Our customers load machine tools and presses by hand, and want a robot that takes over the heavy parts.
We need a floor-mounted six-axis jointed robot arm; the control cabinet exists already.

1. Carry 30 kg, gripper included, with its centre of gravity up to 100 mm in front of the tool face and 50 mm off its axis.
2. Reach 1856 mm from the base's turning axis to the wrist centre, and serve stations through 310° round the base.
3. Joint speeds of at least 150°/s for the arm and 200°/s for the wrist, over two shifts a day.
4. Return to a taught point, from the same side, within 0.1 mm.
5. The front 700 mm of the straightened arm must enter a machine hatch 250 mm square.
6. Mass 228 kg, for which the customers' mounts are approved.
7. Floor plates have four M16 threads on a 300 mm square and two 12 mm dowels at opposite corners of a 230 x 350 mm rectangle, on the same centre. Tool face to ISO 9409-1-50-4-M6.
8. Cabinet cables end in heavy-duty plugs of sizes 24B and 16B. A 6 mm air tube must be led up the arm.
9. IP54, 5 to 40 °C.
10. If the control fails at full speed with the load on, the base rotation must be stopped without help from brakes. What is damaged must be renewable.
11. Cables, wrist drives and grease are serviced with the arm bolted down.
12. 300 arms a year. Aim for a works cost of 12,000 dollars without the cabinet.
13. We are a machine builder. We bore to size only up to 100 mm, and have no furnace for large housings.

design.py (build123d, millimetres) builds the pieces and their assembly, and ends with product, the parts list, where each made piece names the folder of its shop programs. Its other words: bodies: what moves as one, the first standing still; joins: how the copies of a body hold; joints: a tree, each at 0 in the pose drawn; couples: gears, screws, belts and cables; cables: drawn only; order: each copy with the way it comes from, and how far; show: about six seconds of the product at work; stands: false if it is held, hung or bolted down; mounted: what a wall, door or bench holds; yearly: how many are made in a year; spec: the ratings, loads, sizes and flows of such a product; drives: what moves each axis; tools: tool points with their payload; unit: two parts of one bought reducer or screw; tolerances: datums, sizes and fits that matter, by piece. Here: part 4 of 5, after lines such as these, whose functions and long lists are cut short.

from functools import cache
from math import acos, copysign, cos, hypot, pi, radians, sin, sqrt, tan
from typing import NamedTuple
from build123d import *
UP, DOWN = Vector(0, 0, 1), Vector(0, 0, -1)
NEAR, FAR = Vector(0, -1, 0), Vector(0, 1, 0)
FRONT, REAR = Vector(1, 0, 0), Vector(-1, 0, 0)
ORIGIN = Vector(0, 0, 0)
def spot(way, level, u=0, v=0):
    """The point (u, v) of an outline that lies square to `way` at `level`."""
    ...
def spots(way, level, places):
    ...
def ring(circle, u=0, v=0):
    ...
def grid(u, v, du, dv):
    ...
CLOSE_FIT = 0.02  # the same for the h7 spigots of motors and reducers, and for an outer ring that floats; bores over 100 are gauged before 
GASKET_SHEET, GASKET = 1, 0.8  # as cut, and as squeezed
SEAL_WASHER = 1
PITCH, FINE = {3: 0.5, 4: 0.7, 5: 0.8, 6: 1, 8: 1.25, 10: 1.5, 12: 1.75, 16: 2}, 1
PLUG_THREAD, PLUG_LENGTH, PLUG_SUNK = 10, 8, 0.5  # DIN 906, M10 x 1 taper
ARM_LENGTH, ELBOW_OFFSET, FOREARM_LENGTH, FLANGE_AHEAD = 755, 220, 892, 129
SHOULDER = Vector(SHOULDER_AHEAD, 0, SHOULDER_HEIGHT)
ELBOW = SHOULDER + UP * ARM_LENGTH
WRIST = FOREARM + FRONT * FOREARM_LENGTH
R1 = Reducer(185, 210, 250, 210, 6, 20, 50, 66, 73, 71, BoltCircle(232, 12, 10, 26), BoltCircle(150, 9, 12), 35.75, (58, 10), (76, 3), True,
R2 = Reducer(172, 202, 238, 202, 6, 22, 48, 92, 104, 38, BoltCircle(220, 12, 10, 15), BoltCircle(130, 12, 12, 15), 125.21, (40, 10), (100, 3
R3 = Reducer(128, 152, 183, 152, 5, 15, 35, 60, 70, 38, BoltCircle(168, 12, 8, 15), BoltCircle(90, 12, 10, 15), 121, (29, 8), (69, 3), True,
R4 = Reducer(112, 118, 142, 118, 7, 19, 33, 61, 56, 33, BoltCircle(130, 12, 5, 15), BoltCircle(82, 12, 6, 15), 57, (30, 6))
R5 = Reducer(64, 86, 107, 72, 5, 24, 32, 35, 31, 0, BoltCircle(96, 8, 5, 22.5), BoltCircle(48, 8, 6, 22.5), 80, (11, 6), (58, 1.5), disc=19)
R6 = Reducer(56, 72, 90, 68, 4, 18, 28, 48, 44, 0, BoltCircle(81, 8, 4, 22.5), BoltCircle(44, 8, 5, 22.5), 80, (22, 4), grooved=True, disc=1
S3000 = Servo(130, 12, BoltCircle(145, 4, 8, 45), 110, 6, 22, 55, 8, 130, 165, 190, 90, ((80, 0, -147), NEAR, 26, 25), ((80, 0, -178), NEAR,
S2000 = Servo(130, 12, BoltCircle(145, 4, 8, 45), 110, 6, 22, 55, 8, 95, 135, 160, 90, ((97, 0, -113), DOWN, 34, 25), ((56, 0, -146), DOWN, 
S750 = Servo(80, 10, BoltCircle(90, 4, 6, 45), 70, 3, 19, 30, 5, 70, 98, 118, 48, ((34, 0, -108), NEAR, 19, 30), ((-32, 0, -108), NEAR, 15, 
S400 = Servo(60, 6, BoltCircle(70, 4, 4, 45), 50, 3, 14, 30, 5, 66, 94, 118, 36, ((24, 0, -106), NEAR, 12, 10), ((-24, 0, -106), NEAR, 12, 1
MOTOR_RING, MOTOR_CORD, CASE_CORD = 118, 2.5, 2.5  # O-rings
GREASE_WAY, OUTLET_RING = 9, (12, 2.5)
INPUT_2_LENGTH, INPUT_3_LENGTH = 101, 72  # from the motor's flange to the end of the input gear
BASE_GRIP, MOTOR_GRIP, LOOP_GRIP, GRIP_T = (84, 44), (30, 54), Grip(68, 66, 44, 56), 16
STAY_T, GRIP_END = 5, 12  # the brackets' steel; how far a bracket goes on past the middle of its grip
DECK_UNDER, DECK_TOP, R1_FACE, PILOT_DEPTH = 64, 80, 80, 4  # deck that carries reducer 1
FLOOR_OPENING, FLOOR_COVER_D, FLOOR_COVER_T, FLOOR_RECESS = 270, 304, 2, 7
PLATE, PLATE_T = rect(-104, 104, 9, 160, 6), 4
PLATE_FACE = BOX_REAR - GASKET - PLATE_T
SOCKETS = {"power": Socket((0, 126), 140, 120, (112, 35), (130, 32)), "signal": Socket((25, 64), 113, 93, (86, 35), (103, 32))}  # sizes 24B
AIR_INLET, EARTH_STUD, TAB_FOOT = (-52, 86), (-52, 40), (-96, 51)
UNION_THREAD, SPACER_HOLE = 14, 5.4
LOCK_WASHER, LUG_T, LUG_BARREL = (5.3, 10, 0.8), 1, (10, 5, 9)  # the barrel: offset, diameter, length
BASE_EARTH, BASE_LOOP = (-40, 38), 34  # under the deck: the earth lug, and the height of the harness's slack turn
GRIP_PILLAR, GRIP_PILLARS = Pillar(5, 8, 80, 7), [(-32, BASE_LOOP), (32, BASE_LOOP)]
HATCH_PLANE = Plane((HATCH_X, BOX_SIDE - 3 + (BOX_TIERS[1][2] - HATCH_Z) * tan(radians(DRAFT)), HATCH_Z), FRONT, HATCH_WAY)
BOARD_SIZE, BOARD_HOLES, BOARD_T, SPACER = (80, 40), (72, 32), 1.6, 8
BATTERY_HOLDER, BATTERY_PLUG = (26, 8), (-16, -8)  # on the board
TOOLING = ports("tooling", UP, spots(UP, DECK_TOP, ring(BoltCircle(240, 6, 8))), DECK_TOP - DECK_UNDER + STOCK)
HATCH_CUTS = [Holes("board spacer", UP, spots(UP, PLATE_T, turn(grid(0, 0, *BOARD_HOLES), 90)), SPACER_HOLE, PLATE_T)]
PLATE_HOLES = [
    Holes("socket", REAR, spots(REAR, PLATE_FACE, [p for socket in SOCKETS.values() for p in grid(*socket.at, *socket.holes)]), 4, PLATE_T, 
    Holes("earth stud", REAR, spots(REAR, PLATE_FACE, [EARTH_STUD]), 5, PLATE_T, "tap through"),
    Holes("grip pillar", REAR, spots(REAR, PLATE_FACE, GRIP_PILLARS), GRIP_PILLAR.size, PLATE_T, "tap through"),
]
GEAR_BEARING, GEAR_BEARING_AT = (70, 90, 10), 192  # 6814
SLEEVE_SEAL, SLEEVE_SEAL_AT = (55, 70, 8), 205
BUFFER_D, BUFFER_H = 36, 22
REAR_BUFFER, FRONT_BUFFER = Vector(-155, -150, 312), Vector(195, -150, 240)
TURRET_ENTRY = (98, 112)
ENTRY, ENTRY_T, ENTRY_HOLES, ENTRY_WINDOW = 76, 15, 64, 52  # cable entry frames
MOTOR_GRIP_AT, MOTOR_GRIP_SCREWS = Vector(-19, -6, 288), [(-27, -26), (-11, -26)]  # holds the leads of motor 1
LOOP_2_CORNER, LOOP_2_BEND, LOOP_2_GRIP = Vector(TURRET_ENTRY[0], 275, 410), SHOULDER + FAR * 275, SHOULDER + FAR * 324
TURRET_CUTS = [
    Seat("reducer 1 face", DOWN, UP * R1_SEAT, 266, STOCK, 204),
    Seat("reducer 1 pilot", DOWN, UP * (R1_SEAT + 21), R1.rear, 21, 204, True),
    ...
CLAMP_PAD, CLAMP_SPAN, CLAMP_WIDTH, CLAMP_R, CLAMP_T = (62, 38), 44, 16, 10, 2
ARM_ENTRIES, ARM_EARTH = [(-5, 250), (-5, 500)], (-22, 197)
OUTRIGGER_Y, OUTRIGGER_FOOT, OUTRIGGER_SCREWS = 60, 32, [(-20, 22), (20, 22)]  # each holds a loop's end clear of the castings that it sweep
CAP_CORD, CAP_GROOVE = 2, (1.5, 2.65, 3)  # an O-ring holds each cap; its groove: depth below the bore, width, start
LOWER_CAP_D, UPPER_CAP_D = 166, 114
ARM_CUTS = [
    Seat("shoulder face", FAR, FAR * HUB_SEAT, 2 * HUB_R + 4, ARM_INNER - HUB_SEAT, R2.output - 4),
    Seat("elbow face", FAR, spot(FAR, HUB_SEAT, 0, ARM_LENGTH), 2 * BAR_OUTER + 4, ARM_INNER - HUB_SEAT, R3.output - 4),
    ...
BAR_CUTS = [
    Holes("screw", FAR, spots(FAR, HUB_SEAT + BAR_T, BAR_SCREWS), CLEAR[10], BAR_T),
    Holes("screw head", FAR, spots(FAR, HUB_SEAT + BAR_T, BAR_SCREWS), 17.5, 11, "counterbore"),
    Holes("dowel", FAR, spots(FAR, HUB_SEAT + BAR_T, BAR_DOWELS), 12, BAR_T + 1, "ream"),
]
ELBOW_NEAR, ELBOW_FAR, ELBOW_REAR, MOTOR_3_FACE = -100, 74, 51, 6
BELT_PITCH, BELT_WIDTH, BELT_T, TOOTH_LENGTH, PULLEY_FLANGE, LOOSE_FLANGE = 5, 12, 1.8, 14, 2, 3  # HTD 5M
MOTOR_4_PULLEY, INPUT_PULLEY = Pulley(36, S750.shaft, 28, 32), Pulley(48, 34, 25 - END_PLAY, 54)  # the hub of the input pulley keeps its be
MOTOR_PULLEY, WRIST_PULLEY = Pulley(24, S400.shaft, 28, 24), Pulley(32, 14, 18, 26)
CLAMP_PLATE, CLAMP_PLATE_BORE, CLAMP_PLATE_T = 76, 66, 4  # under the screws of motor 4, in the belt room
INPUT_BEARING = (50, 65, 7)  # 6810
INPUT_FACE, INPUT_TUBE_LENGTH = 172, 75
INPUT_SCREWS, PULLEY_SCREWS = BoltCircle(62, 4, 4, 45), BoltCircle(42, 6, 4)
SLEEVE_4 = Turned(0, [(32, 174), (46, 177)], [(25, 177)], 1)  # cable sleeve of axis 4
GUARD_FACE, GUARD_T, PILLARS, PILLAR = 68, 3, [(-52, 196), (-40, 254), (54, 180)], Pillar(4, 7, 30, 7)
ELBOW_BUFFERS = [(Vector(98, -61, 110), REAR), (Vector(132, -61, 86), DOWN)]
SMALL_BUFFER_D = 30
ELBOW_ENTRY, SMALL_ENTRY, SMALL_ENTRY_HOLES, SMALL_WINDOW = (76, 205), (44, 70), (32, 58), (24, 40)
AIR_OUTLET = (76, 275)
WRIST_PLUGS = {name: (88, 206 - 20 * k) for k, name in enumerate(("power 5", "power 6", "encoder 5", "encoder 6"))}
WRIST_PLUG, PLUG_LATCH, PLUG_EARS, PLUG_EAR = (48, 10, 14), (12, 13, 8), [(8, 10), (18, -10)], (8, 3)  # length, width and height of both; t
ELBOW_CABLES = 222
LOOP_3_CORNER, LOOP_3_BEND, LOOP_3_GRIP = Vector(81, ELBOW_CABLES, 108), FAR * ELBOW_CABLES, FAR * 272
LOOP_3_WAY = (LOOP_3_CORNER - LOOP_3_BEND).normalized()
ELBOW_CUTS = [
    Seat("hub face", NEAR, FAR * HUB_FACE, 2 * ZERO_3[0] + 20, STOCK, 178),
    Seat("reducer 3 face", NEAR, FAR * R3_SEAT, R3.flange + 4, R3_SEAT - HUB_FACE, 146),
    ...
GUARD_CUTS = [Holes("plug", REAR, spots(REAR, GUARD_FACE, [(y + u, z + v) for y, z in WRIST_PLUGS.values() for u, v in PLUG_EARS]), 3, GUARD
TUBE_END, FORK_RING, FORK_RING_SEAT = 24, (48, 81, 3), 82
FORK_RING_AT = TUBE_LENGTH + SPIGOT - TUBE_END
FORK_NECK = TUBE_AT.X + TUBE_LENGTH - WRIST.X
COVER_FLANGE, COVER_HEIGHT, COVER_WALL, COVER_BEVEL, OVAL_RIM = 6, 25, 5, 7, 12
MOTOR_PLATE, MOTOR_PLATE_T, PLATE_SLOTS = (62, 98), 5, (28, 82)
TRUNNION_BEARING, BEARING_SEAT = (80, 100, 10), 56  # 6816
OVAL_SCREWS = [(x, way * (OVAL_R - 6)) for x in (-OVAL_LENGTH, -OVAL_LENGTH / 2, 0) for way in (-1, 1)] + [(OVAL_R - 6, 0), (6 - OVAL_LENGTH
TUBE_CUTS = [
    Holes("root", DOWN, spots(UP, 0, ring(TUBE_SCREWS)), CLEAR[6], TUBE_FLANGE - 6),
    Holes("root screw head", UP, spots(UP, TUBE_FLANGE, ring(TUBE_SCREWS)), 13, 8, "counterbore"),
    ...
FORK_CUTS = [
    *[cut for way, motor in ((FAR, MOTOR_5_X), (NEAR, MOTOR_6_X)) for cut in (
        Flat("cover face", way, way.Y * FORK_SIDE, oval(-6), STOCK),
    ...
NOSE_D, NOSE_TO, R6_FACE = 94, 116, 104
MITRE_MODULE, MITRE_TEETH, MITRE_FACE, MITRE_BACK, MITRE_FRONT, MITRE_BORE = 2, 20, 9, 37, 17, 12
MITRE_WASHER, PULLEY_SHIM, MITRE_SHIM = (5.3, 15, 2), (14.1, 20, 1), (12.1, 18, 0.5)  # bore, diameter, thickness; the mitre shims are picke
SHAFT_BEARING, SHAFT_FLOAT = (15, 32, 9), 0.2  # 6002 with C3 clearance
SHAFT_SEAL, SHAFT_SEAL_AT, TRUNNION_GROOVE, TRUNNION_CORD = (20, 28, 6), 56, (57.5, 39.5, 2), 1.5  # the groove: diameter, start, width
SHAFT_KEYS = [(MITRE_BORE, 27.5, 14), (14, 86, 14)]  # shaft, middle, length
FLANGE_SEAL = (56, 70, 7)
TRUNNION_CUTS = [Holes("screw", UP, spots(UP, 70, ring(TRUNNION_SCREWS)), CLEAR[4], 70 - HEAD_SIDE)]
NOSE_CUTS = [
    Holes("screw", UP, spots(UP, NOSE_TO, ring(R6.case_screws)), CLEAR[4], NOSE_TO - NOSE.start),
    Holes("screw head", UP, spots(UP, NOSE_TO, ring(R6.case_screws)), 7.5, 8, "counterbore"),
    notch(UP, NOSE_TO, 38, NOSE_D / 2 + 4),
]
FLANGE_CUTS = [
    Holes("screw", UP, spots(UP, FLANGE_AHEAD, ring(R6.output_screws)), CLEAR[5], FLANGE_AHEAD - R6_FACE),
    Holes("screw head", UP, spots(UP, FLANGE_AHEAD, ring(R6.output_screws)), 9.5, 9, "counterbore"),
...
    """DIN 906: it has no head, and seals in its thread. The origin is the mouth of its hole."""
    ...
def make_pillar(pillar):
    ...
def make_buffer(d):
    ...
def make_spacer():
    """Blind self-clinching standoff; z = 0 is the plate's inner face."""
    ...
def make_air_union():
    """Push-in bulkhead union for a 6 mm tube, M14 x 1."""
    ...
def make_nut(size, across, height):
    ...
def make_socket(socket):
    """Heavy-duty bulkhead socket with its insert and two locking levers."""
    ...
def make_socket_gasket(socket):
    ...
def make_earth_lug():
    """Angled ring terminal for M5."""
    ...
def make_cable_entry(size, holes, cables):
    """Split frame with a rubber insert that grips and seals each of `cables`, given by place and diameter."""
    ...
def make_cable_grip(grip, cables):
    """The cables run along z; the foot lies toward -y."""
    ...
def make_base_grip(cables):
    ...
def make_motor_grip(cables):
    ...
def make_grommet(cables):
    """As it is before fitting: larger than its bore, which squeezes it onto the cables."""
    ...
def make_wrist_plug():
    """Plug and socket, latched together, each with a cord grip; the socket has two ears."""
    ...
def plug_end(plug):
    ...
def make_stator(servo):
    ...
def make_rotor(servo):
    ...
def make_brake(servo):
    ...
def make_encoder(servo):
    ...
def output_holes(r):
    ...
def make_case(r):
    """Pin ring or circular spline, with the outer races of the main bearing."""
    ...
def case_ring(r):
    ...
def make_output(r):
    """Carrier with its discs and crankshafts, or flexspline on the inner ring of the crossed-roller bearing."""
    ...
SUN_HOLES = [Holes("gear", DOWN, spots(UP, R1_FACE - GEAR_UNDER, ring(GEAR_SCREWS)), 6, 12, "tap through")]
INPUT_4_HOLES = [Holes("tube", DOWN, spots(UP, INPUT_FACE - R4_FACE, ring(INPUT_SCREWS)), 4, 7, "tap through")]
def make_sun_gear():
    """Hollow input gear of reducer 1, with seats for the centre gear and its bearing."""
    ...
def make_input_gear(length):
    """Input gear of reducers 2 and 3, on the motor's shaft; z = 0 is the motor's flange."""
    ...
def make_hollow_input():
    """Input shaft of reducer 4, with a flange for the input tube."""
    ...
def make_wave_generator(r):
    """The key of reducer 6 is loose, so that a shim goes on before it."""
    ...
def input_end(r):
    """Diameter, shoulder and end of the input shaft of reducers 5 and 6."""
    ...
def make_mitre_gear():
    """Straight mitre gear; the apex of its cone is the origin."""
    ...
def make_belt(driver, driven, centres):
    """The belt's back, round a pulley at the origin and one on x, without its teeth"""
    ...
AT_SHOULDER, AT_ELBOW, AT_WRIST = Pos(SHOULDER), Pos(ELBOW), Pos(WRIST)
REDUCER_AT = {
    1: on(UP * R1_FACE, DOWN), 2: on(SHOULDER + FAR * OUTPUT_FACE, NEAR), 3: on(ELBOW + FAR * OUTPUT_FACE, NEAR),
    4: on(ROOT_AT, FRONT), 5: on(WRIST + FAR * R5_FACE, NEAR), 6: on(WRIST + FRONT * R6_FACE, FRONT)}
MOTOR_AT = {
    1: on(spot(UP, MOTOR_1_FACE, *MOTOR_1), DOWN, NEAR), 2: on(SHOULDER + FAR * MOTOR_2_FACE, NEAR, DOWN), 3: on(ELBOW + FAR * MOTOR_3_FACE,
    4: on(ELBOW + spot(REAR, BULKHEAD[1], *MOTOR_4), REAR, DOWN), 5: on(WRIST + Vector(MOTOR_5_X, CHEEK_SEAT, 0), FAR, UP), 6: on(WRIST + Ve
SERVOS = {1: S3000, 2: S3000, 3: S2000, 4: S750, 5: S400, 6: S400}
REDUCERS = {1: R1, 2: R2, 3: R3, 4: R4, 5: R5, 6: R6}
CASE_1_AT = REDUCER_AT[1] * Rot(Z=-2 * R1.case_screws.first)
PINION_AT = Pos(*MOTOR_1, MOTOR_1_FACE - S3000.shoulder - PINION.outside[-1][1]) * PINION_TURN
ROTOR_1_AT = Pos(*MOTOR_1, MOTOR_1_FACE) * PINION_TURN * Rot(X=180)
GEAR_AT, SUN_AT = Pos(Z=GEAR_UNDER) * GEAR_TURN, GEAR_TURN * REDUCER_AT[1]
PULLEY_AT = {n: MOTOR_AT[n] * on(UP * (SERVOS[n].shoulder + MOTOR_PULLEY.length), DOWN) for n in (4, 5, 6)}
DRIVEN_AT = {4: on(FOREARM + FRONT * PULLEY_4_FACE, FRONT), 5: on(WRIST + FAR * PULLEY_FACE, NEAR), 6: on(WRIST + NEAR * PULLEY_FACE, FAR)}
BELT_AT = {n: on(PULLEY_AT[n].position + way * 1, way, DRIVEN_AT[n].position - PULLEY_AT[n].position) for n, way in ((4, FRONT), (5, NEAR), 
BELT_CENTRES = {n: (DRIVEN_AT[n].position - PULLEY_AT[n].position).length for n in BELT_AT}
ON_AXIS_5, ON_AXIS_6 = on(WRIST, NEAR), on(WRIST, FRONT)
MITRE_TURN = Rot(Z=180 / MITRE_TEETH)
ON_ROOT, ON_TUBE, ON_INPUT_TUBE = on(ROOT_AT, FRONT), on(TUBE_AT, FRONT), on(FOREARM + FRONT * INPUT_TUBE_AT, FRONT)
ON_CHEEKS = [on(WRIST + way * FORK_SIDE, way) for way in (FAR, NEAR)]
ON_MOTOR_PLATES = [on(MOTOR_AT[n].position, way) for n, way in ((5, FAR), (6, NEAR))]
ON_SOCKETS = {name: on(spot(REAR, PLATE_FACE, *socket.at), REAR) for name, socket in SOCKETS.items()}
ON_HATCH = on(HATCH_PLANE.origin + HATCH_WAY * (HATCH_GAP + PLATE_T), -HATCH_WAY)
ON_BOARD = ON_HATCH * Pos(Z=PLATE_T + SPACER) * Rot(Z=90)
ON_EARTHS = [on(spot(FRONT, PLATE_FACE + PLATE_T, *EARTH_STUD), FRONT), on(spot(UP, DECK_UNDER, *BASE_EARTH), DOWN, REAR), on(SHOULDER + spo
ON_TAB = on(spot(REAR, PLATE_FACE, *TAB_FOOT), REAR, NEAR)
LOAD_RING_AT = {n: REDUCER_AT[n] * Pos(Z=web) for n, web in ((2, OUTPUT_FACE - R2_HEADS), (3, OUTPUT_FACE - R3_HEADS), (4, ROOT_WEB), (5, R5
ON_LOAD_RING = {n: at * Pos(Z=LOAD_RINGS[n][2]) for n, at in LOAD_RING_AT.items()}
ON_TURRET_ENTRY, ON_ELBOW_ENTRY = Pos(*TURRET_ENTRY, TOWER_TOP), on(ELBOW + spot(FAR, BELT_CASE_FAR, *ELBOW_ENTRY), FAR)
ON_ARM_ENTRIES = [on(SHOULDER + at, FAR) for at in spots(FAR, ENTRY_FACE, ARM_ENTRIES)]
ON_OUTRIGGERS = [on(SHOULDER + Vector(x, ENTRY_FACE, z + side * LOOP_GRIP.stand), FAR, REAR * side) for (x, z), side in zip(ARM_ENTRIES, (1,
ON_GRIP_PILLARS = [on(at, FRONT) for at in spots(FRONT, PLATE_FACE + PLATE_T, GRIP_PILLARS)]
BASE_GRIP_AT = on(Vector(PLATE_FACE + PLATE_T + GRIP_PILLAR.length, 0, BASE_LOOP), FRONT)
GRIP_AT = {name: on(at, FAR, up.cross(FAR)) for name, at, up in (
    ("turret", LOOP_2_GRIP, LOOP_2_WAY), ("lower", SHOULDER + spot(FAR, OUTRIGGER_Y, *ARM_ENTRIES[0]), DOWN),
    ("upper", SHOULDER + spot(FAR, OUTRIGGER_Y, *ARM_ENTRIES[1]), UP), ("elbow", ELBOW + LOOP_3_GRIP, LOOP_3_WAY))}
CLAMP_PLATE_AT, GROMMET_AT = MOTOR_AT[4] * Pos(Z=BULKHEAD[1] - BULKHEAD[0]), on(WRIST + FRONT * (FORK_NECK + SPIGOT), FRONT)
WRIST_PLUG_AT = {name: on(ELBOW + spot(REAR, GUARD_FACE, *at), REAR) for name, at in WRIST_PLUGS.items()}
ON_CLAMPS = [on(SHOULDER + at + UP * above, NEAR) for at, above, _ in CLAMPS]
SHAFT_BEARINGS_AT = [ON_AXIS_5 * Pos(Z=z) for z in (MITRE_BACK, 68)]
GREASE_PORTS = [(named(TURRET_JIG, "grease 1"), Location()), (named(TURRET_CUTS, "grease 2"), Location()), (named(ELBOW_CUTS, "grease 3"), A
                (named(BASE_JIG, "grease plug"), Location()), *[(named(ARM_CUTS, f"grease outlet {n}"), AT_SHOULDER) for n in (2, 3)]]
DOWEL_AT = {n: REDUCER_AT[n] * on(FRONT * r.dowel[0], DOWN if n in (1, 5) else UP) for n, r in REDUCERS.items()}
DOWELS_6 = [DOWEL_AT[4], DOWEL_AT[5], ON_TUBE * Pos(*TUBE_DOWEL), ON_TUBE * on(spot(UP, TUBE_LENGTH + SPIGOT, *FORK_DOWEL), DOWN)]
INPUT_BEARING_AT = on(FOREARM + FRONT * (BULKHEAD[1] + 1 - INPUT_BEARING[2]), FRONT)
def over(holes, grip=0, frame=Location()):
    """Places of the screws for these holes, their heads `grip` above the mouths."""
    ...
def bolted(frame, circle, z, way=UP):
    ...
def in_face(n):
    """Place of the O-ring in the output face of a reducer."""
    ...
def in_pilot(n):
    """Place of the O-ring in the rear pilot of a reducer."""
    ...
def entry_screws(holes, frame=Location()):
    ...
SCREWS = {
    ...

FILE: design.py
    "Input 2 screw": ("ISO4762", 8, 55, "motor 2", [MOTOR_AT[2] * Pos(Z=INPUT_2_LENGTH)]),
    "Motor 2 screw": ("ISO4762", 8, 25, "turret", over(named(TURRET_CUTS, "motor 2"), S3000.flange)),
    "Carrier 2 screw": ("ISO4762", 12, 40, "arm", bolted(ON_LOAD_RING[2], R2.output_screws, 0)),
    "Stop screw": ("ISO4762", 10, 30, "arm", over(named(BAR_CUTS, "screw head"), -named(BAR_CUTS, "screw head").depth, AT_SHOULDER)),
    "Arm entry screw": ("ISO4762", 5, 22, "arm", entry_screws(named(ARM_CUTS, "cable entry"), AT_SHOULDER)),
    "Clamp screw": ("ISO7380", 4, 8, "arm", [at * Pos(x, 0, CLAMP_T) for at in ON_CLAMPS for x in (-CLAMP_SPAN / 2, CLAMP_SPAN / 2)]),
    "Carrier 3 screw": ("ISO4762", 10, 35, "arm", bolted(ON_LOAD_RING[3], R3.output_screws, 0)),
    "Case 3 screw": ("ISO4762", 8, 35, "elbow", over(named(ELBOW_CUTS, "case 3"), R3.flange_to - R3.flange_from, AT_ELBOW)),
    "Input 3 screw": ("ISO4762", 8, 30, "motor 3", [MOTOR_AT[3] * Pos(Z=INPUT_3_LENGTH)]),
    "Motor 3 screw": ("ISO4762", 8, 25, "elbow", over(named(ELBOW_CUTS, "motor 3"), S2000.flange, AT_ELBOW)),
    "Case 4 screw": ("ISO4762", 5, 25, "elbow", over(named(ELBOW_CUTS, "case 4"), R4.flange_to - R4.flange_from, AT_ELBOW)),
    "Input tube screw": ("ISO4762", 4, 12, "input 4", bolted(ON_INPUT_TUBE, INPUT_SCREWS, INPUT_TUBE_LENGTH - 6, DOWN)),
    "Input pulley screw": ("ISO4762", 4, 30, "input 4", bolted(DRIVEN_AT[4], PULLEY_SCREWS, -LOOSE_FLANGE, DOWN)),
    "Motor 4 screw": ("ISO4762", 6, 25, "elbow", bolted(CLAMP_PLATE_AT, S750.screws, CLAMP_PLATE_T)),
    "Guard screw": ("ISO7380", 4, 8, "elbow", over(named(ELBOW_CUTS, "pillar"), PILLAR.length + GUARD_T, AT_ELBOW)),
    "Plug screw": ("ISO4762", 3, 6, "elbow", over(GUARD_CUTS[0], PLUG_EAR[1], AT_ELBOW)),
    "Elbow entry screw": ("ISO4762", 5, 22, "elbow", [at for end in ("rear", "front") for at in entry_screws(named(ELBOW_CUTS, f"{end} cable entry"), AT_ELBOW)]),
    "Elbow cover screw": ("ISO10642", 4, 12, "elbow", over(named(ELBOW_CUTS, "cover"), GASKET + COVER_T, AT_ELBOW)),
    "Root screw": ("ISO4762", 6, 25, "forearm", bolted(ON_LOAD_RING[4], R4.output_screws, 0)),
    "Tube screw": ("ISO4762", 6, 45, "forearm", over(named(TUBE_CUTS, "root screw head"), -8, ON_TUBE)),
    "Fork screw": ("ISO4762", 8, 40, "forearm", over(named(FORK_CUTS, "tube"), TUBE_END + FORK_RING[2], AT_WRIST)),
    "Case 5 screw": ("ISO4762", 5, 16, "forearm", over(named(FORK_CUTS, "case 5"), R5.flange_to - R5.flange_from, AT_WRIST)),
    "Wrist motor screw": ("ISO4762", 4, 10, "forearm", [p for n in (5, 6) for p in bolted(MOTOR_AT[n], S400.screws, -S400.flange, DOWN)]),
    "Motor plate screw": ("ISO4762", 5, 14, "forearm", [at * Pos(*p, MOTOR_PLATE_T) for at in ON_MOTOR_PLATES for p in grid(0, 0, *PLATE_SLOTS)]),
    "Cover screw": ("ISO10642", 4, 12, "forearm", [at * Pos(*p, GASKET + COVER_FLANGE) for at in ON_CHEEKS for p in OVAL_SCREWS]),
    "Head screw": ("ISO4762", 6, 22, "head", bolted(ON_LOAD_RING[5], R5.output_screws, 0)),
    "Trunnion screw": ("ISO4762", 4, 35, "head", over(TRUNNION_CUTS[0], 0, ON_AXIS_5)),
    "Nose screw": ("ISO4762", 4, 40, "head", over(named(NOSE_CUTS, "screw head"), -8, ON_AXIS_6)),
    "Flange screw": ("ISO4762", 5, 25, "flange", over(named(FLANGE_CUTS, "screw head"), -9, ON_AXIS_6)),
    "Pulley screw": ("ISO7380", 5, 12, None, [at * on(DOWN * LOOSE_FLANGE, DOWN) for at in (*PULLEY_AT.values(), DRIVEN_AT[5], DRIVEN_AT[6])]),
    "Mitre screw": ("ISO7380", 5, 12, None, [at * on(UP * (MITRE_FRONT - MITRE_WASHER[2]), DOWN) for at in (ON_AXIS_5, ON_AXIS_6)]),
}


def screws(name):
    standard, size, length, _, places = SCREWS[name]
    return [place * make_screw(size, length, standard) for place in places]


# ================================================================ harness
# A grip holds the cables at both ends of every length that moves, so that no plug bears a pull or a twist. They are rated for 360 degrees a metre:
# axis 1 twists a slack turn under the deck and the sleeve, 0.9 m or more (200 a metre), and axis 4 the 0.5 m from the wrist plugs to the grommet (350).
# At axes 2 and 3 the bundle leaves one grip on the axis and along it, and hangs free in a U, some 0.6 m long, to the grip on the arm's outrigger. The U swings
# with the arm and is only twisted (260 a metre); each lead in it is 200 mm or more longer than its shortest way from grip to grip, all through the range.

STRAND, BEND = 10, 3.3  # pitch of the cables in a bundle; bend radius in diameters
LEADS = {  # diameter, place (u, v) in the bundle, y at the connector plate
    "power 1": (9, -19, 5, -35), "encoder 1": (6, -19, -5, -8), "power 2": (9, 19, -5, 35), "encoder 2": (6, 19, 5, 44),
    "power 3": (9, STRAND, 0, 21), "encoder 3": (6, STRAND, -STRAND, 34), "power 4": (8, STRAND, STRAND, 7), "encoder 4": (6, 0, STRAND, 24),
    "power 5": (7, -STRAND, 0, -7), "encoder 5": (6, 0, 0, 14), "power 6": (7, -STRAND, -STRAND, -21), "encoder 6": (6, 0, -STRAND, 4),
    "air": (6, -STRAND, STRAND, AIR_INLET[0]), "earth": (4, -17, -12, -44)}
TERMINALS, EARTH_TERMINAL, ARM_CABLES = PLATE_FACE + 16, 49, -131  # x, y, y
BASE_TRUNK = [UP * (R1_FACE + 5), *spots(UP, BASE_LOOP, [(0, 0), (0, 100), (100, 100), (100, -80), (-10, -80), (-70, 0), (-270, 0)])]
TURRET_TRUNK = [UP * 215, UP * 262, Vector(*TURRET_ENTRY, 262), Vector(*TURRET_ENTRY, LOOP_2_CORNER.Z), LOOP_2_CORNER, LOOP_2_BEND, LOOP_2_GRIP + FAR * GRIP_END]
ARM_TRUNK = [SHOULDER + spot(FAR, y, *ARM_ENTRIES[k]) for y, k in ((OUTRIGGER_Y + GRIP_END, 0), (ARM_CABLES, 0), (ARM_CABLES, 1), (OUTRIGGER_Y + GRIP_END, 1))]
ELBOW_TRUNK = [LOOP_3_GRIP + FAR * GRIP_END, LOOP_3_BEND, LOOP_3_CORNER, *[Vector(LOOP_3_CORNER.X, y, ELBOW_ENTRY[1]) for y in (ELBOW_CABLES, 158)]]


def clamped(body, corners, d, origin=ORIGIN):
    """Points and directions of a cable that runs straight from corner to corner and bends round each."""
    corners = [origin + Vector(corner) for corner in corners]
    ways = [(b - a).normalized() for a, b in zip(corners, corners[1:])]
    points = [(corners[0], ways[0])]
    for corner, a, b in zip(corners[1:], ways, ways[1:]):
        radius, half = BEND * d, radians(a.get_angle(b)) / 2
        middle = corner + (b - a).normalized() * radius * (1 / cos(half) - 1)
        points += [(corner - a * radius * tan(half), a), *[(middle, (a + b).normalized())] * (half > pi / 8), (corner + b * radius * tan(half), b)]
    return [[body, tuple(point), tuple(way)] for point, way in points + [(corners[-1], ways[-1])]]


def u_turn(start, end):
    """Points and directions of the free loop between two grips that let out toward the far side: half a circle, and a straight to the nearer grip."""
    a, b = (Vector(at.X, max(start.Y, end.Y), at.Z) for at in (start, end))
    points = [(a, FAR), ((a + b) / 2 + FAR * (b - a).length / 2, (b - a).normalized()), (b, NEAR)]
    return [["arm", tuple(point), tuple(way)] for point, way in points if point not in (start, end)]


def strand(trunk, u, v, across=FRONT):
    """Corners of the cable that keeps the place (u, v) in a bundle; at the start, u lies along `across`."""
    ways = [(b - a).normalized() for a, b in zip(trunk, trunk[1:])]
    side = ways[0].cross(across).normalized()
    offset = side.cross(ways[0]) * u + side * v
    corners = [trunk[0] + offset]
    for corner, a, b in zip(trunk[1:], ways, ways[1:] + ways[-1:]):
        offset -= a * (offset.dot(b) / (1 + a.dot(b)))
        corners.append(corner + offset)
        offset -= b * offset.dot(b)
    return corners


def barrel(k):
    """Where the wire leaves an earth lug."""
    offset, _, length = LUG_BARREL
    return (ON_EARTHS[k] * Pos(offset, 0, LOCK_WASHER[2] + length)).position


def motor_plug(name):
    kind, n = name.split()
    return (MOTOR_AT[int(n)] * Pos(plug_end(getattr(SERVOS[int(n)], f"{kind}_plug")))).position


def route(name):
    """From the connector plate to a motor's plug, to the arm's earth lug, to the air union on the elbow, or to a wrist plug."""
    (d, u, v, y), (kind, _, n) = LEADS[name], name.partition(" ")
    z = {"encoder": SOCKETS["signal"].at, "air": AIR_INLET}.get(kind, SOCKETS["power"].at)[1]
    way = clamped("base", [(TERMINALS, y, z), (TERMINALS + 26, y, z), *strand(BASE_TRUNK, u, -v)[::-1]], d)
    turret, arm, elbow = strand(TURRET_TRUNK, u, v), strand(ARM_TRUNK, u, v), strand(ELBOW_TRUNK, u, v, FAR.cross(LOOP_3_WAY))
    end = motor_plug(name) if n else None
    if n == "1":
        return way + clamped("turret", [turret[0], (u, v, MOTOR_GRIP_AT.Z + GRIP_T + 8), (u if kind == "power" else -6, end.Y, end.Z), end], d)
    if n == "2":
        x, y, z = turret[3].X, turret[3].Y, end.Z if kind == "power" else 395
        return way + clamped("turret", [*turret[:3], (x, y, z), (x, end.Y, z), *[(x, end.Y, end.Z)] * (z != end.Z), end], d)
    way += clamped("turret", turret, d) + u_turn(turret[-1], arm[0])
    if kind == "earth":
        return way + clamped("arm", [arm[0], (arm[0].X, 0, arm[0].Z), barrel(2) + FAR * 20, barrel(2)], d)
    way += clamped("arm", arm, d) + u_turn(arm[-1], ELBOW + elbow[0])
    x, y, z = elbow[3]
    if n == "3":
        end, y = end - ELBOW, y - STRAND
        corners = [elbow[0], (elbow[0].X, y, elbow[0].Z), (end.X, y, end.Z), end]
    elif n == "4":
        end -= ELBOW
        corners = [*elbow[:3], *([(x, y, 158), (end.X, y, 158), (end.X, 175, end.Z)] if kind == "power" else [(x, y, end.Z), (end.X, y, end.Z)]), end]
    elif kind == "air":
        corners = [*elbow, (56, 134, ELBOW_OFFSET), (56, 33, ELBOW_OFFSET), spot(FAR, 33, *AIR_OUTLET), spot(FAR, ELBOW_FAR - 16, *AIR_OUTLET)]
    else:
        corners = [*elbow, wrist_pin(name, 1) + FAR * 18, wrist_pin(name, 1)]
    return way + clamped("elbow", corners, d, ELBOW)


def wrist_pin(name, side):
    """Where a wrist cable meets the far (1) or the near (-1) end of its plug."""
    (y, z), (length, _, height) = WRIST_PLUGS[name], WRIST_PLUG
    return Vector(GUARD_FACE - height / 2, y + side * length / 2, z)


def wrist_route(name):
    """From a wrist plug, through the sleeve of axis 4 and the grommet, to a wrist motor's plug."""
    d, at, end = LEADS[name][0], wrist_pin(name, -1), motor_plug(name) - WRIST
    y, z = (-4.5 if "power" in name else 4.5), ELBOW_OFFSET + (4.5 if "5" in name else -4.5)
    way = clamped("elbow", [at, at + NEAR * 11, (ELBOW_REAR + 4, y, z), (95, y, z)], d, ELBOW)
    y, z = copysign(4.5, end.Y), copysign(4.5, end.Z)
    past_motor_6 = [(-305, end.Y, copysign(37, z)), (-227, end.Y, copysign(37, z)), (-212, end.Y, end.Z)] if "5" in name else [(-298, end.Y, end.Z)]
    return way + clamped("forearm", [(FORK_NECK - 40, y, z), (-338, y, z), *past_motor_6, end], d, WRIST)


ROUTES = [(name, route(name)) for name in LEADS] + [(name, wrist_route(name)) for name in LEADS if name[-1] in "56"]


def crossing(frame):
    """Place and diameter of each cable that passes straight through an entry or a grip."""
    found = []
    for name, way in ROUTES:
        points = [Plane(frame).to_local_coords(Vector(point)) for _, point, _ in way]
        for a, b in zip(points, points[1:]):
            if a.Z * b.Z < 0 and max(abs(a.X), abs(a.Y), abs(b.X), abs(b.Y)) < ENTRY_WINDOW / 2:
                found.append((Vector(a.X, a.Y), LEADS[name][0]))
    return found


def jumper(finish, *corners):
    """A wire between two terminals in the base."""
    return {"d": 3, "finish": finish, "through": clamped("base", corners, 3)}


def jumpers():
    """Earth wires to the connector plate and to the base, and the battery's lead; they are long enough for plate and hatch to come out."""
    z, (_, low), plate, deck = SOCKETS["power"].at[1], SOCKETS["signal"].at, barrel(0), barrel(1)
    cell = (ON_BOARD * Pos(*BATTERY_PLUG, BOARD_T + 6)).position
    return [jumper("yellow plastic", (TERMINALS, -EARTH_TERMINAL, z), (TERMINALS + 14, -EARTH_TERMINAL, z), (TERMINALS + 14, plate.Y, plate.Z), plate),
            jumper("yellow plastic", (TERMINALS, EARTH_TERMINAL, z), (-276, EARTH_TERMINAL, z),
                   *spots(UP, BASE_LOOP, [(-250, 55), (-125, 55), (-125, 120), (-80, 120), (-80, deck.Y), (deck.X, deck.Y)]), deck),
            jumper("red plastic", cell, (cell.X, 78, cell.Z), (cell.X, 78, 170), (-292, 78, 170), (-292, 78, low), (-292, 56, low), (TERMINALS, 56, low))]


# ================================================================ assembly

if __name__ == "__main__":
    stator, rotor, brake, encoder = ({servo: make(servo) for servo in set(SERVOS.values())} for make in (make_stator, make_rotor, make_brake, make_encoder))
    oval_cover, oval_gasket, motor_plate, hose_clamp = make_oval_cover(), make_oval_gasket(), make_motor_plate(), make_hose_clamp()
    motor_pulley, motor_flange, wrist_pulley, wrist_flange = make_motor_pulley(), make_motor_pulley_flange(), make_wrist_pulley(), make_wrist_pulley_flange()
    spacer, union, plug, mitre = make_spacer(), make_air_union(), make_screw_plug(), make_mitre_gear()
    entry = lambda at: make_cable_entry((ENTRY, ENTRY), (ENTRY_HOLES, ENTRY_HOLES), crossing(at))
    grip = lambda name: make_cable_grip(LOOP_GRIP, crossing(GRIP_AT[name]))
    cap_ring = lambda bore: make_o_ring(cap_groove(bore)[0], CAP_CORD)
    in_groove = Pos(Z=CAP_GROOVE[2] + CAP_GROOVE[1] / 2)
    assembly = Compound(children=[
        Location() * make_base(),  # Base-1
        *[at * plug for at in over(TOOLING)],  # Deck plug
        Location() * make_floor_gasket(),  # Floor gasket-1
        on(UP * (FLOOR_RECESS - GASKET), DOWN) * make_floor_cover(),  # Floor cover-1
        Location() * make_plate_gasket(),  # Plate gasket-1
        Location() * make_connector_plate(),  # Connector plate-1
        ON_SOCKETS["power"] * make_socket(SOCKETS["power"]),  # Power socket-1
        ON_SOCKETS["signal"] * make_socket(SOCKETS["signal"]),  # Signal socket-1
        ON_SOCKETS["power"] * make_socket_gasket(SOCKETS["power"]),  # Power socket gasket-1
        ON_SOCKETS["signal"] * make_socket_gasket(SOCKETS["signal"]),  # Signal socket gasket-1

        *[at * make_washer(4.1, 7.2, SEAL_WASHER) for at in over(named(PLATE_HOLES, "socket"), GASKET + 4)],  # Socket seal
        *[at * make_washer(5.2, 9, SEAL_WASHER) for at in over(named(PLATE_HOLES, "earth stud"))],  # Earth seal
        ON_TAB * make_tie_tab(),  # Tie tab-1
        HATCH_PLANE.location * make_hatch_gasket(),  # Hatch gasket-1
        ON_HATCH * make_battery_hatch(),  # Battery hatch-1
        *[at * spacer for at in over(HATCH_CUTS[0], 0, ON_HATCH)],  # Board spacer
        ON_BOARD * make_battery_board(),  # Battery board-1
        *[at * union for at in [on(spot(REAR, PLATE_FACE, *AIR_INLET), REAR), *over(named(ELBOW_CUTS, "air union"), 0, AT_ELBOW)]],  # Air union
        on(spot(FRONT, PLATE_FACE + PLATE_T, *AIR_INLET), FRONT) * make_nut(UNION_THREAD, 17, 4),  # Union nut-1
        *[at * make_washer(*LOCK_WASHER) for at in ON_EARTHS],  # Earth lock washer
        *[at * Pos(Z=LOCK_WASHER[2]) * make_earth_lug() for at in ON_EARTHS],  # Earth lug
        ON_EARTHS[0] * Pos(Z=LOCK_WASHER[2] + LUG_T) * make_nut(5, 8, 4.7),  # Earth nut-1
        *[at * make_pillar(GRIP_PILLAR) for at in ON_GRIP_PILLARS],  # Grip pillar
        BASE_GRIP_AT * make_base_grip(crossing(BASE_GRIP_AT)),  # Base grip-1
        Location() * make_stop_blade(),  # Stop blade-1
        Pos(Z=R1_FACE - 6) * make_base_sleeve(),  # Base sleeve-1
        CASE_1_AT * make_case(R1),  # Reducer 1 case-1
        REDUCER_AT[1] * make_output(R1),  # Reducer 1 carrier-1
        SUN_AT * make_sun_gear(),  # Reducer 1 input-1
        in_face(1) * make_o_ring(*R1.ring),  # Carrier 1 ring-1
        REDUCER_AT[1] * Pos(*R1.outlet, -0.4 * OUTLET_RING[1]) * make_o_ring(*OUTLET_RING),  # Outlet ring-1
        in_pilot(1) * make_o_ring(case_ring(R1), CASE_CORD),  # Case 1 ring-1
        GEAR_AT * make_centre_gear(),  # Centre gear-1
        Pos(Z=GEAR_BEARING_AT) * make_inner_ring(GEAR_BEARING),  # Gear bearing inner-1
        Pos(Z=GEAR_BEARING_AT) * make_outer_ring(GEAR_BEARING, CLOSE_FIT),  # Gear bearing outer-1
        on(UP * (SLEEVE_SEAL_AT + SLEEVE_SEAL[2]), DOWN) * make_lip_seal(*SLEEVE_SEAL),  # Sleeve seal-1
        Location() * make_turret(),  # Turret-1
        Location() * make_stop_dog(),  # Stop dog-1
        *[MOTOR_AT[n] * stator[S3000] for n in (1, 2)],  # Servo 3000 stator
        *[at * rotor[S3000] for at in (ROTOR_1_AT, MOTOR_AT[2])],  # Servo 3000 rotor
        *[MOTOR_AT[n] * brake[S3000] for n in (1, 2)],  # Servo 3000 brake
        *[MOTOR_AT[n] * encoder[S3000] for n in (1, 2)],  # Servo 3000 encoder
        *[MOTOR_AT[n] * Pos(Z=-0.4 * MOTOR_CORD) * make_o_ring(MOTOR_RING, MOTOR_CORD) for n in (1, 2, 3)],  # Motor ring
        PINION_AT * make_pinion(),  # Pinion-1
        PINION_AT * Pos(Z=-3) * make_washer(9, 28, 3),  # Pinion washer-1
        Location() * make_hood_gasket(),  # Hood gasket-1
        Location() * make_motor_hood(),  # Motor hood-1
        Location() * make_side_cover(),  # Side cover-1
        Location() * make_junction_box(),  # Junction box-1
        Location() * make_hose_bracket(),  # Hose bracket-1
        on(POST_AT, DOWN) * make_hose_knob(),  # Hose knob-1
        Pos(POST_AT + UP * BRACKET_T) * make_hose_post(),  # Hose post-1
        Pos(POST_AT + DOWN * 11) * make_dowel(POST_THREAD, 25),  # Post stud-1
        *[on(at, way) * make_buffer(BUFFER_D) for at, way in ((REAR_BUFFER, UP), (FRONT_BUFFER, FRONT))],  # Shoulder buffer
        ON_TURRET_ENTRY * entry(ON_TURRET_ENTRY),  # Turret entry-1
        Pos(MOTOR_GRIP_AT) * make_motor_grip(crossing(Pos(MOTOR_GRIP_AT))),  # Motor grip-1
        Location() * make_turret_bracket(),  # Turret bracket-1
        GRIP_AT["turret"] * grip("turret"),  # Turret grip-1
        *[at * plug for holes, frame in GREASE_PORTS for at in over(holes, 0, frame)],  # Grease plug
        REDUCER_AT[2] * make_case(R2),  # Reducer 2 case-1
        REDUCER_AT[2] * make_output(R2),  # Reducer 2 carrier-1
        MOTOR_AT[2] * make_input_gear(INPUT_2_LENGTH),  # Reducer 2 input-1
        in_face(2) * make_o_ring(*R2.ring),  # Carrier 2 ring-1
        in_pilot(2) * make_o_ring(case_ring(R2), CASE_CORD),  # Case 2 ring-1
        LOAD_RING_AT[2] * make_shoulder_load_ring(),  # Shoulder load ring-1
        LOAD_RING_AT[3] * make_elbow_load_ring(),  # Elbow load ring-1
        *[DOWEL_AT[n] * make_diamond_pin(10) for n in (1, 2)],  # Dowel 10
        AT_SHOULDER * make_lower_arm(),  # Lower arm-1
        ON_LOAD_RING[2] * make_shoulder_cap(),  # Shoulder cap-1
        ON_LOAD_RING[2] * in_groove * cap_ring(LOWER_CAP_D),  # Shoulder cap ring-1
        ON_LOAD_RING[3] * make_elbow_cap(),  # Elbow cap-1
        ON_LOAD_RING[3] * in_groove * cap_ring(UPPER_CAP_D),  # Elbow cap ring-1
        AT_SHOULDER * make_stop_bar(),  # Stop bar-1
        *[at * make_dowel(12, 40) for at in over(named(ARM_CUTS, "stop dowel"), -18, AT_SHOULDER)],  # Dowel 12
        *[at * make_outrigger() for at in ON_OUTRIGGERS],  # Outrigger
        GRIP_AT["lower"] * grip("lower"),  # Lower grip-1
        GRIP_AT["upper"] * grip("upper"),  # Upper grip-1
        *[at * hose_clamp for at in ON_CLAMPS],  # Hose clamp
        ON_ARM_ENTRIES[0] * entry(ON_ARM_ENTRIES[0]),  # Lower entry-1
        ON_ARM_ENTRIES[1] * entry(ON_ARM_ENTRIES[1]),  # Upper entry-1
        REDUCER_AT[3] * make_case(R3),  # Reducer 3 case-1
        REDUCER_AT[3] * make_output(R3),  # Reducer 3 carrier-1
        MOTOR_AT[3] * make_input_gear(INPUT_3_LENGTH),  # Reducer 3 input-1
        in_face(3) * make_o_ring(*R3.ring),  # Carrier 3 ring-1
        in_pilot(3) * make_o_ring(case_ring(R3), CASE_CORD),  # Case 3 ring-1
        DOWEL_AT[3] * make_diamond_pin(8),  # Dowel 8-1
        AT_ELBOW * make_elbow_casing(),  # Elbow casing-1
        MOTOR_AT[3] * stator[S2000],  # Servo 2000 stator-1
        MOTOR_AT[3] * rotor[S2000],  # Servo 2000 rotor-1
        MOTOR_AT[3] * brake[S2000],  # Servo 2000 brake-1
        MOTOR_AT[3] * encoder[S2000],  # Servo 2000 encoder-1
        *[on(ELBOW + at, way) * make_buffer(SMALL_BUFFER_D) for at, way in ELBOW_BUFFERS],  # Elbow buffer
        MOTOR_AT[4] * stator[S750],  # Servo 750 stator-1
        MOTOR_AT[4] * rotor[S750],  # Servo 750 rotor-1
        MOTOR_AT[4] * brake[S750],  # Servo 750 brake-1
        MOTOR_AT[4] * encoder[S750],  # Servo 750 encoder-1
        CLAMP_PLATE_AT * make_clamp_plate(),  # Clamp plate-1
        PULLEY_AT[4] * make_elbow_pulley(),  # Elbow pulley-1
        PULLEY_AT[4] * make_elbow_pulley_flange(),  # Elbow pulley flange-1
        DRIVEN_AT[4] * make_input_pulley(),  # Input pulley-1
        DRIVEN_AT[4] * make_input_pulley_flange(),  # Input pulley flange-1
        BELT_AT[4] * make_belt(MOTOR_4_PULLEY, INPUT_PULLEY, BELT_CENTRES[4]),  # Belt 4-1
        ON_INPUT_TUBE * make_input_tube(),  # Input tube-1
        INPUT_BEARING_AT * make_inner_ring(INPUT_BEARING),  # Input bearing inner-1
        INPUT_BEARING_AT * make_outer_ring(INPUT_BEARING, CLOSE_FIT),  # Input bearing outer-1
        REDUCER_AT[4] * make_case(R4),  # Reducer 4 case-1
        REDUCER_AT[4] * make_output(R4),  # Reducer 4 carrier-1
        REDUCER_AT[4] * make_hollow_input(),  # Reducer 4 input-1
        AT_ELBOW * make_elbow_gasket(),  # Elbow gasket-1
        AT_ELBOW * make_elbow_cover(),  # Elbow cover-1
        ON_ELBOW_ENTRY * make_cable_entry(SMALL_ENTRY, SMALL_ENTRY_HOLES, crossing(ON_ELBOW_ENTRY)),  # Elbow entry-1
        AT_ELBOW * make_elbow_bracket(),  # Elbow bracket-1
        GRIP_AT["elbow"] * grip("elbow"),  # Elbow grip-1
        *[at * make_pillar(PILLAR) for at in over(named(ELBOW_CUTS, "pillar"), 0, AT_ELBOW)],  # Guard pillar
        AT_ELBOW * make_belt_guard(),  # Belt guard-1
        *[WRIST_PLUG_AT[f"power {n}"] * make_wrist_plug() for n in (5, 6)],  # Wrist power plug
        *[WRIST_PLUG_AT[f"encoder {n}"] * make_wrist_plug() for n in (5, 6)],  # Wrist encoder plug
        ON_ROOT * Pos(Z=3 - SLEEVE_4.outside[-1][1]) * make_forearm_sleeve(),  # Forearm sleeve-1
        *[at * make_diamond_pin(6) for at in DOWELS_6],  # Dowel 6
        ON_ROOT * make_forearm_root(),  # Forearm root-1
        LOAD_RING_AT[4] * make_root_load_ring(),  # Root load ring-1
        ON_TUBE * make_forearm_tube(),  # Forearm tube-1
        ON_TUBE * Pos(Z=FORK_RING_AT - FORK_RING[2]) * make_fork_load_ring(),  # Fork load ring-1
        AT_WRIST * make_wrist_fork(),  # Wrist fork-1
        GROMMET_AT * make_grommet(crossing(GROMMET_AT)),  # Neck grommet-1
        *[at * oval_gasket for at in ON_CHEEKS],  # Oval gasket
        *[at * Pos(Z=GASKET) * oval_cover for at in ON_CHEEKS],  # Oval cover
        *[at * motor_plate for at in ON_MOTOR_PLATES],  # Motor plate
        *[MOTOR_AT[n] * stator[S400] for n in (5, 6)],  # Servo 400 stator
        *[MOTOR_AT[n] * rotor[S400] for n in (5, 6)],  # Servo 400 rotor
        *[MOTOR_AT[n] * brake[S400] for n in (5, 6)],  # Servo 400 brake
        *[MOTOR_AT[n] * encoder[S400] for n in (5, 6)],  # Servo 400 encoder
        *[PULLEY_AT[n] * motor_pulley for n in (5, 6)],  # Motor pulley
        *[PULLEY_AT[n] * motor_flange for n in (5, 6)],  # Motor pulley flange
        *[DRIVEN_AT[n] * wrist_pulley for n in (5, 6)],  # Wrist pulley
        *[DRIVEN_AT[n] * wrist_flange for n in (5, 6)],  # Wrist pulley flange
        BELT_AT[5] * make_belt(MOTOR_PULLEY, WRIST_PULLEY, BELT_CENTRES[5]),  # Belt 5-1
        BELT_AT[6] * make_belt(MOTOR_PULLEY, WRIST_PULLEY, BELT_CENTRES[6]),  # Belt 6-1
        REDUCER_AT[5] * make_case(R5),  # Reducer 5 case-1
        REDUCER_AT[5] * make_output(R5),  # Reducer 5 flexspline-1
        REDUCER_AT[5] * make_wave_generator(R5),  # Reducer 5 generator-1
        AT_WRIST * make_wrist_head(),  # Wrist head-1
        in_face(5) * make_o_ring(*R5.ring),  # Output 5 ring-1
        LOAD_RING_AT[5] * make_head_load_ring(),  # Head load ring-1
        ON_AXIS_5 * make_trunnion(),  # Trunnion-1
        ON_AXIS_5 * make_trunnion_spacer(),  # Trunnion spacer-1
        ON_AXIS_5 * Pos(Z=TRUNNION_GROOVE[1] + TRUNNION_GROOVE[2] / 2) * make_o_ring(TRUNNION_GROOVE[0], TRUNNION_CORD),  # Trunnion ring-1
        ON_AXIS_5 * on(UP * SHAFT_SEAL_AT, DOWN) * make_lip_seal(*SHAFT_SEAL),  # Shaft seal-1
        ON_AXIS_5 * Pos(Z=BEARING_SEAT) * make_inner_ring(TRUNNION_BEARING),  # Trunnion bearing inner-1
        ON_AXIS_5 * Pos(Z=BEARING_SEAT) * make_outer_ring(TRUNNION_BEARING, CLOSE_FIT),  # Trunnion bearing outer-1
        ON_AXIS_5 * make_bevel_shaft(),  # Bevel shaft-1
        *[at * make_inner_ring(SHAFT_BEARING) for at in SHAFT_BEARINGS_AT],  # Shaft bearing inner
        *[at * make_outer_ring(SHAFT_BEARING) for at in SHAFT_BEARINGS_AT],  # Shaft bearing outer
        *[at * Pos(Z=SHAFT_KEYS[0][1]) * make_key(SHAFT_KEYS[0][0], SHAFT_KEYS[0][2]) for at in (ON_AXIS_5, ON_AXIS_6 * MITRE_TURN)],  # Gear key
        ON_AXIS_5 * Pos(Z=SHAFT_KEYS[1][1]) * make_key(SHAFT_KEYS[1][0], SHAFT_KEYS[1][2]),  # Pulley key-1
        DRIVEN_AT[6] * Pos(Z=WRIST_PULLEY.length) * make_washer(*PULLEY_SHIM),  # Pulley shim-1
        *[at * mitre for at in (ON_AXIS_5, ON_AXIS_6 * MITRE_TURN)],  # Mitre gear
        *[at * Pos(Z=MITRE_BACK - MITRE_SHIM[2]) * make_washer(*MITRE_SHIM) for at in (ON_AXIS_5, ON_AXIS_6)],  # Mitre shim
        *[at * Pos(Z=MITRE_FRONT - MITRE_WASHER[2]) * make_washer(*MITRE_WASHER) for at in (ON_AXIS_5, ON_AXIS_6)],  # Mitre washer
        REDUCER_AT[6] * make_case(R6),  # Reducer 6 case-1
        REDUCER_AT[6] * make_output(R6),  # Reducer 6 flexspline-1
        REDUCER_AT[6] * MITRE_TURN * make_wave_generator(R6),  # Reducer 6 generator-1
        in_pilot(6) * make_o_ring(case_ring(R6), CASE_CORD),  # Case 6 ring-1
        DOWEL_AT[6] * make_diamond_pin(4),  # Dowel 4-1
        ON_AXIS_6 * make_nose_ring(),  # Nose ring-1
        on(WRIST + FRONT * NOSE_TO, REAR) * make_lip_seal(*FLANGE_SEAL),  # Flange seal-1
        ON_AXIS_6 * make_tool_flange(),  # Tool flange-1
        *screws("Carrier 1 screw"),  # Carrier 1 screw
        *screws("Floor screw"),  # Floor screw
        *screws("Plate screw"),  # Plate screw
        *screws("Socket screw"),  # Socket screw
        *screws("Blade screw"),  # Blade screw
        *screws("Hatch screw"),  # Hatch screw
        *screws("Board screw"),  # Board screw
        *screws("Base grip screw"),  # Base grip screw
        *screws("Bond screw"),  # Bond screw
        *screws("Tab screw"),  # Tab screw
        *screws("Earth screw"),  # Earth screw
        *screws("Case 1 screw"),  # Case 1 screw
        *screws("Dog screw"),  # Dog screw
        *screws("Motor grip screw"),  # Motor grip screw
        *screws("Loop grip screw"),  # Loop grip screw
        *screws("Stay screw"),  # Stay screw
        *screws("Gear screw"),  # Gear screw
        *screws("Pinion screw"),  # Pinion screw
        *screws("Motor 1 screw"),  # Motor 1 screw
        *screws("Hood screw"),  # Hood screw
        *screws("Side screw"),  # Side screw
        *screws("Side plug screw"),  # Side plug screw
        *screws("Box screw"),  # Box screw
        *screws("Bracket screw"),  # Bracket screw
        *screws("Turret entry screw"),  # Turret entry screw
        *screws("Case 2 screw"),  # Case 2 screw
        *screws("Input 2 screw"),  # Input 2 screw
        *screws("Motor 2 screw"),  # Motor 2 screw
        *screws("Carrier 2 screw"),  # Carrier 2 screw
        *screws("Stop screw"),  # Stop screw
        *screws("Arm entry screw"),  # Arm entry screw
        *screws("Clamp screw"),  # Clamp screw
        *screws("Carrier 3 screw"),  # Carrier 3 screw
        *screws("Case 3 screw"),  # Case 3 screw
        *screws("Input 3 screw"),  # Input 3 screw
        *screws("Motor 3 screw"),  # Motor 3 screw
        *screws("Case 4 screw"),  # Case 4 screw
        *screws("Input tube screw"),  # Input tube screw
        *screws("Input pulley screw"),  # Input pulley screw
        *screws("Motor 4 screw"),  # Motor 4 screw
        *screws("Guard screw"),  # Guard screw
        *screws("Plug screw"),  # Plug screw
        *screws("Elbow entry screw"),  # Elbow entry screw
        *screws("Elbow cover screw"),  # Elbow cover screw
        *screws("Root screw"),  # Root screw
        *screws("Tube screw"),  # Tube screw
        *screws("Fork screw"),  # Fork screw
        *screws("Case 5 screw"),  # Case 5 screw
        *screws("Wrist motor screw"),  # Wrist motor screw
        *screws("Motor plate screw"),  # Motor plate screw
        *screws("Cover screw"),  # Cover screw
        *screws("Head screw"),  # Head screw
        *screws("Trunnion screw"),  # Trunnion screw
        *screws("Nose screw"),  # Nose screw
        *screws("Flange screw"),  # Flange screw
        *screws("Pulley screw"),  # Pulley screw
        *screws("Mitre screw"),  # Mitre screw
    ])

# ================================================================ product

RED, GREY, BLACK = "#d0161b paint", "#c4c7c8 paint", "#1c1d1f paint"
IRON, CAST, ALUMINIUM, SHEET, PLATE_STEEL, GEAR_STEEL, RUBBER = "cast iron", "aluminium A356", "aluminium 6061-T6", "steel DC01", "mild steel S235", "case-hardening steel 16MnCr5", "rubber NBR"
STOP_STEEL, HARD_PLATE = "structural steel S355", "wear steel 450 HB"
# The aluminium castings that carry load, from the turret to the wrist head, come from the foundry heat-treated to T6
MADE = {
    "Base": (IRON, RED), "Floor cover": (SHEET, RED), "Floor gasket": (RUBBER, "black rubber"), "Plate gasket": (RUBBER, "black rubber"), "Connector plate": (PLATE_STEEL, RED), "Tie tab": (PLATE_STEEL, RED),
    "Battery board": ("FR4", "green plastic"), "Base sleeve": ("steel C45", "blackened steel"), "Centre gear": (GEAR_STEEL, "steel"), "Pinion": (GEAR_STEEL, "steel"),
    "Turret": (CAST, GREY), "Hood gasket": ("foam", "#c4c7c8 rubber"), "Motor hood": (CAST, GREY), "Side cover": ("aluminium 5052-H32", GREY), "Junction box": (SHEET, GREY),
    "Hose bracket": (SHEET, GREY), "Hose knob": (ALUMINIUM, GREY), "Hose post": (ALUMINIUM, GREY),
    "Lower arm": (CAST, RED), "Shoulder cap": (ALUMINIUM, RED), "Elbow cap": (ALUMINIUM, RED), "Hose clamp": (SHEET, RED),
    "Elbow casing": (CAST, RED), "Elbow gasket": (RUBBER, "#b01418 rubber"), "Elbow cover": ("aluminium 5052-H32", RED), "Input tube": (ALUMINIUM, "aluminium"),
    "Elbow pulley": (ALUMINIUM, "aluminium"), "Input pulley": (ALUMINIUM, "aluminium"), "Motor pulley": (ALUMINIUM, "aluminium"), "Wrist pulley": (ALUMINIUM, "aluminium"),
    "Elbow pulley flange": (PLATE_STEEL, "zinc steel"), "Input pulley flange": (PLATE_STEEL, "zinc steel"), "Motor pulley flange": (PLATE_STEEL, "zinc steel"), "Wrist pulley flange": (PLATE_STEEL, "zinc steel"),
    "Forearm sleeve": ("acetal (POM)", "white plastic"), "Forearm root": (CAST, RED), "Forearm tube": (CAST, RED), "Wrist fork": (CAST, RED),
    "Oval gasket": (RUBBER, "#b01418 rubber"), "Oval cover": (CAST, RED), "Motor plate": (PLATE_STEEL, "zinc steel"),
    "Wrist head": (CAST, RED), "Trunnion": (ALUMINIUM, "aluminium"), "Bevel shaft": ("alloy steel 42CrMo4", "steel"), "Nose ring": (ALUMINIUM, RED), "Tool flange": ("alloy steel 42CrMo4", "#8c8f91 steel"),
    "Stop blade": (STOP_STEEL, RED), "Stop dog": (HARD_PLATE, GREY), "Stop bar": (STOP_STEEL, RED), "Battery hatch": (PLATE_STEEL, RED), "Hatch gasket": ("foam", "black rubber"),
    "Turret bracket": (PLATE_STEEL, GREY), "Outrigger": (PLATE_STEEL, RED), "Elbow bracket": (PLATE_STEEL, RED), "Clamp plate": (PLATE_STEEL, "zinc steel"), "Belt guard": (PLATE_STEEL, "zinc steel"),
    **{f"{name} load ring": (HARD_PLATE, "blackened steel") for name in ("Shoulder", "Elbow", "Root", "Head", "Fork")},
    "Trunnion spacer": (ALUMINIUM, "aluminium"),
}


def thread(d, start, end, male=False, pitch=None):
    return {"male": male, "d": d, "pitch": pitch or PITCH[d], "from": tuple(start), "to": tuple(end)}


def tapped(cuts):
    return [thread(cut.d, mouth, mouth - cut.way * cut.depth) for cut in cuts if cut.kind.startswith("tap") for mouth in cut.mouths]


def unit(bought, grams, finish="steel", material="steel", threads=()):
    return {"bought": bought, "grams": grams, "finish": finish, "material": material, **({"threads": list(threads)} if threads else {})}


def servo_pieces(watts, servo, rating, grams):
    name = f"AC servo motor 400 V {watts} W {rating}, {servo.frame} frame, with shaft seal, thermal protector, 24 V holding brake and 17-bit absolute encoder"
    end = [thread(servo.end_thread, UP * servo.shaft_length, UP * (servo.shaft_length - 2.5 * servo.end_thread))]
    flange = [thread(servo.screws.size, at, at + DOWN * servo.flange) for at in spots(UP, 0, ring(servo.screws)) if servo.tapped]
    parts = zip(("stator", "rotor", "brake", "encoder"), grams, (BLACK, "steel", BLACK, "#3a3c3f plastic"), (flange, end, [], []))
    return {f"Servo {watts} {part}": unit(name, mass, finish, threads=threads) for part, mass, finish, threads in parts}

def reducer_pieces(n, name, grams):
    r = REDUCERS[n]
    inputs = {1: tapped(SUN_HOLES), 4: tapped(INPUT_4_HOLES)}.get(n, [])
    if n > 4:
        inputs = [thread(5, UP * input_end(r)[2], UP * (input_end(r)[2] + 12))]
    parts = zip(("case", "flexspline", "generator") if r.disc else ("case", "carrier", "input"), grams, ([], tapped(output_holes(r)), inputs))
    return {f"Reducer {n} {part}": unit(name, mass, threads=threads) for part, mass, threads in parts}


def bearing_pieces(name, bought, grams):
    return {f"{name} bearing inner": unit(bought, round(0.35 * grams)), f"{name} bearing outer": unit(bought, round(0.65 * grams))}


PAINTED = {"Plate screw": RED, "Tab screw": RED, "Socket screw": RED, "Earth screw": RED, "Side screw": GREY, "Side plug screw": GREY, "Bracket screw": GREY, "Box screw": GREY,
           "Hatch screw": RED, "Dog screw": GREY, "Clamp screw": RED, "Cover screw": RED, "Elbow cover screw": RED}
BOUGHT = {
    **servo_pieces(3000, S3000, "14.3 N m (43 peak), 4000 rpm at most", (6900, 2900, 1700, 400)),
    **servo_pieces(2000, S2000, "6.4 N m (19 peak), 5000 rpm at most", (4400, 1900, 1500, 400)),
    **servo_pieces(750, S750, "2.4 N m (7.2 peak), 6000 rpm at most, tapped flange", (1600, 600, 650, 150)),
    **servo_pieces(400, S400, "1.27 N m (3.8 peak), 6000 rpm at most", (850, 330, 420, 100)),
    **reducer_pieces(1, "hollow cycloidal reducer 120C, ratio 36.75, with main bearings for 3920 N m of tilt (7840 for a moment) and seal", (7500, 10700, 1300)),
    **reducer_pieces(2, "cycloidal reducer 160N, ratio 125.21, with main bearings and seal", (7600, 14000, 500)),
    **reducer_pieces(3, "cycloidal reducer 60N, ratio 121, with main bearings and seal", (3100, 5400, 350)),
    **reducer_pieces(4, "hollow cycloidal reducer size 140, ratio 57, sealed, with main bearings for 1160 N m of tilt", (1000, 3700, 500)),
    **reducer_pieces(5, "strain wave reducer 25-80, sealed, with crossed-roller bearing and input shaft", (850, 420, 230)),
    **reducer_pieces(6, "strain wave reducer 20-80, sealed, with crossed-roller bearing and input shaft", (560, 300, 220)),
    **bearing_pieces("Gear", "ball bearing 6814, 70 x 90 x 10", 135), **bearing_pieces("Input", "ball bearing 6810-2RS C3, 50 x 65 x 7", 50),
    **bearing_pieces("Trunnion", "ball bearing 6816-2RS C3, 80 x 100 x 10", 150), **bearing_pieces("Shaft", "ball bearing 6002-2RS C3, 15 x 32 x 9", 30),
    "Power socket": unit("heavy-duty connector socket 24B, keyed, with earth and six modules of 3 poles 40 A and 4 poles 10 A, 830 V", 380, RED, "aluminium"),
    "Signal socket": unit("heavy-duty connector socket 16B, keyed, screened, 72 poles and earth, 250 V 10 A", 260, RED, "aluminium"),
    "Power socket gasket": unit("flange gasket of connector socket 24B", 3, "black rubber", RUBBER), "Signal socket gasket": unit("flange gasket of connector socket 16B", 3, "black rubber", RUBBER),
    "Earth lug": unit("angled ring terminal M5, 2.5 mm2, crimped to the earth wire", 2, "tin", "copper"), "Earth lock washer": unit("serrated lock washer DIN 6798 A 5.3", 0.35),
    "Earth nut": {"bought": "ISO4032 M5"},
    "Board spacer": unit("blind self-clinching standoff M3 x 12, knurled, for a 5.4 hole", 1.8, "zinc steel", threads=[thread(3, UP * SPACER, UP * (SPACER - 6))]),
    "Socket seal": unit("bonded seal M4, steel with NBR lip", 0.2), "Earth seal": unit("bonded seal M5, steel with NBR lip", 0.3),
    "Wrist power plug": unit("flanged plug and socket with cord grips, keyed and latching, 6 poles in closed chambers, 14 x 10, 600 V 9 A", 11, "white plastic", "PA6"),
    "Wrist encoder plug": unit("flanged plug and socket with cord grips, keyed and latching, screened, 10 poles, 14 x 10, 50 V 2 A", 14, "black plastic", "PA6"),
    **{name: unit(f"hexagon pillar M{size} x {length}, male and female", grams, "zinc steel", threads=[thread(size, ORIGIN, DOWN * threads, True), thread(size, UP * length, UP * (length - threads - 4))])
       for name, (size, _, length, threads), grams in (("Guard pillar", PILLAR, 9), ("Grip pillar", GRIP_PILLAR, 34))},
    "Air union": unit("push-in bulkhead union for 6 mm tube, M14 x 1, with sealing ring", 28, RED, "brass", [thread(UNION_THREAD, ORIGIN, DOWN * 10, True, FINE)]),
    "Union nut": unit("lock nut M14 x 1 of the bulkhead union", 3.3, "brass", "brass", [thread(UNION_THREAD, ORIGIN, UP * 4, pitch=FINE)]),
    **{name: unit("taper screw plug DIN 906 M10 x 1, coated with thread sealant", 3.5, threads=[thread(PLUG_THREAD, DOWN * PLUG_SUNK, DOWN * (PLUG_SUNK + PLUG_LENGTH), True, FINE)])
       for name in ("Grease plug", "Deck plug")},
    "Shoulder buffer": unit("polyurethane buffer 36 x 22 with M8 stud", 45, "#c4c7c8 plastic", "TPU", [thread(8, ORIGIN, DOWN * 10, True)]),
    "Elbow buffer": unit("polyurethane buffer 30 x 22 with M8 stud", 32, "#d0161b plastic", "TPU", [thread(8, ORIGIN, DOWN * 10, True)]),
    "Post stud": unit("stud DIN 976 M8 x 25", 8, threads=[thread(POST_THREAD, ORIGIN, UP * 25, True)]),
    **{f"{name} entry": unit(f"split cable entry with gasket, grommet and strain relief, {count} cables, IP54", grams, "black plastic", "PA6-GF30")
       for name, count, grams in (("Turret", 12, 90), ("Lower", 9, 90), ("Upper", 9, 90), ("Elbow", 5, 50))},
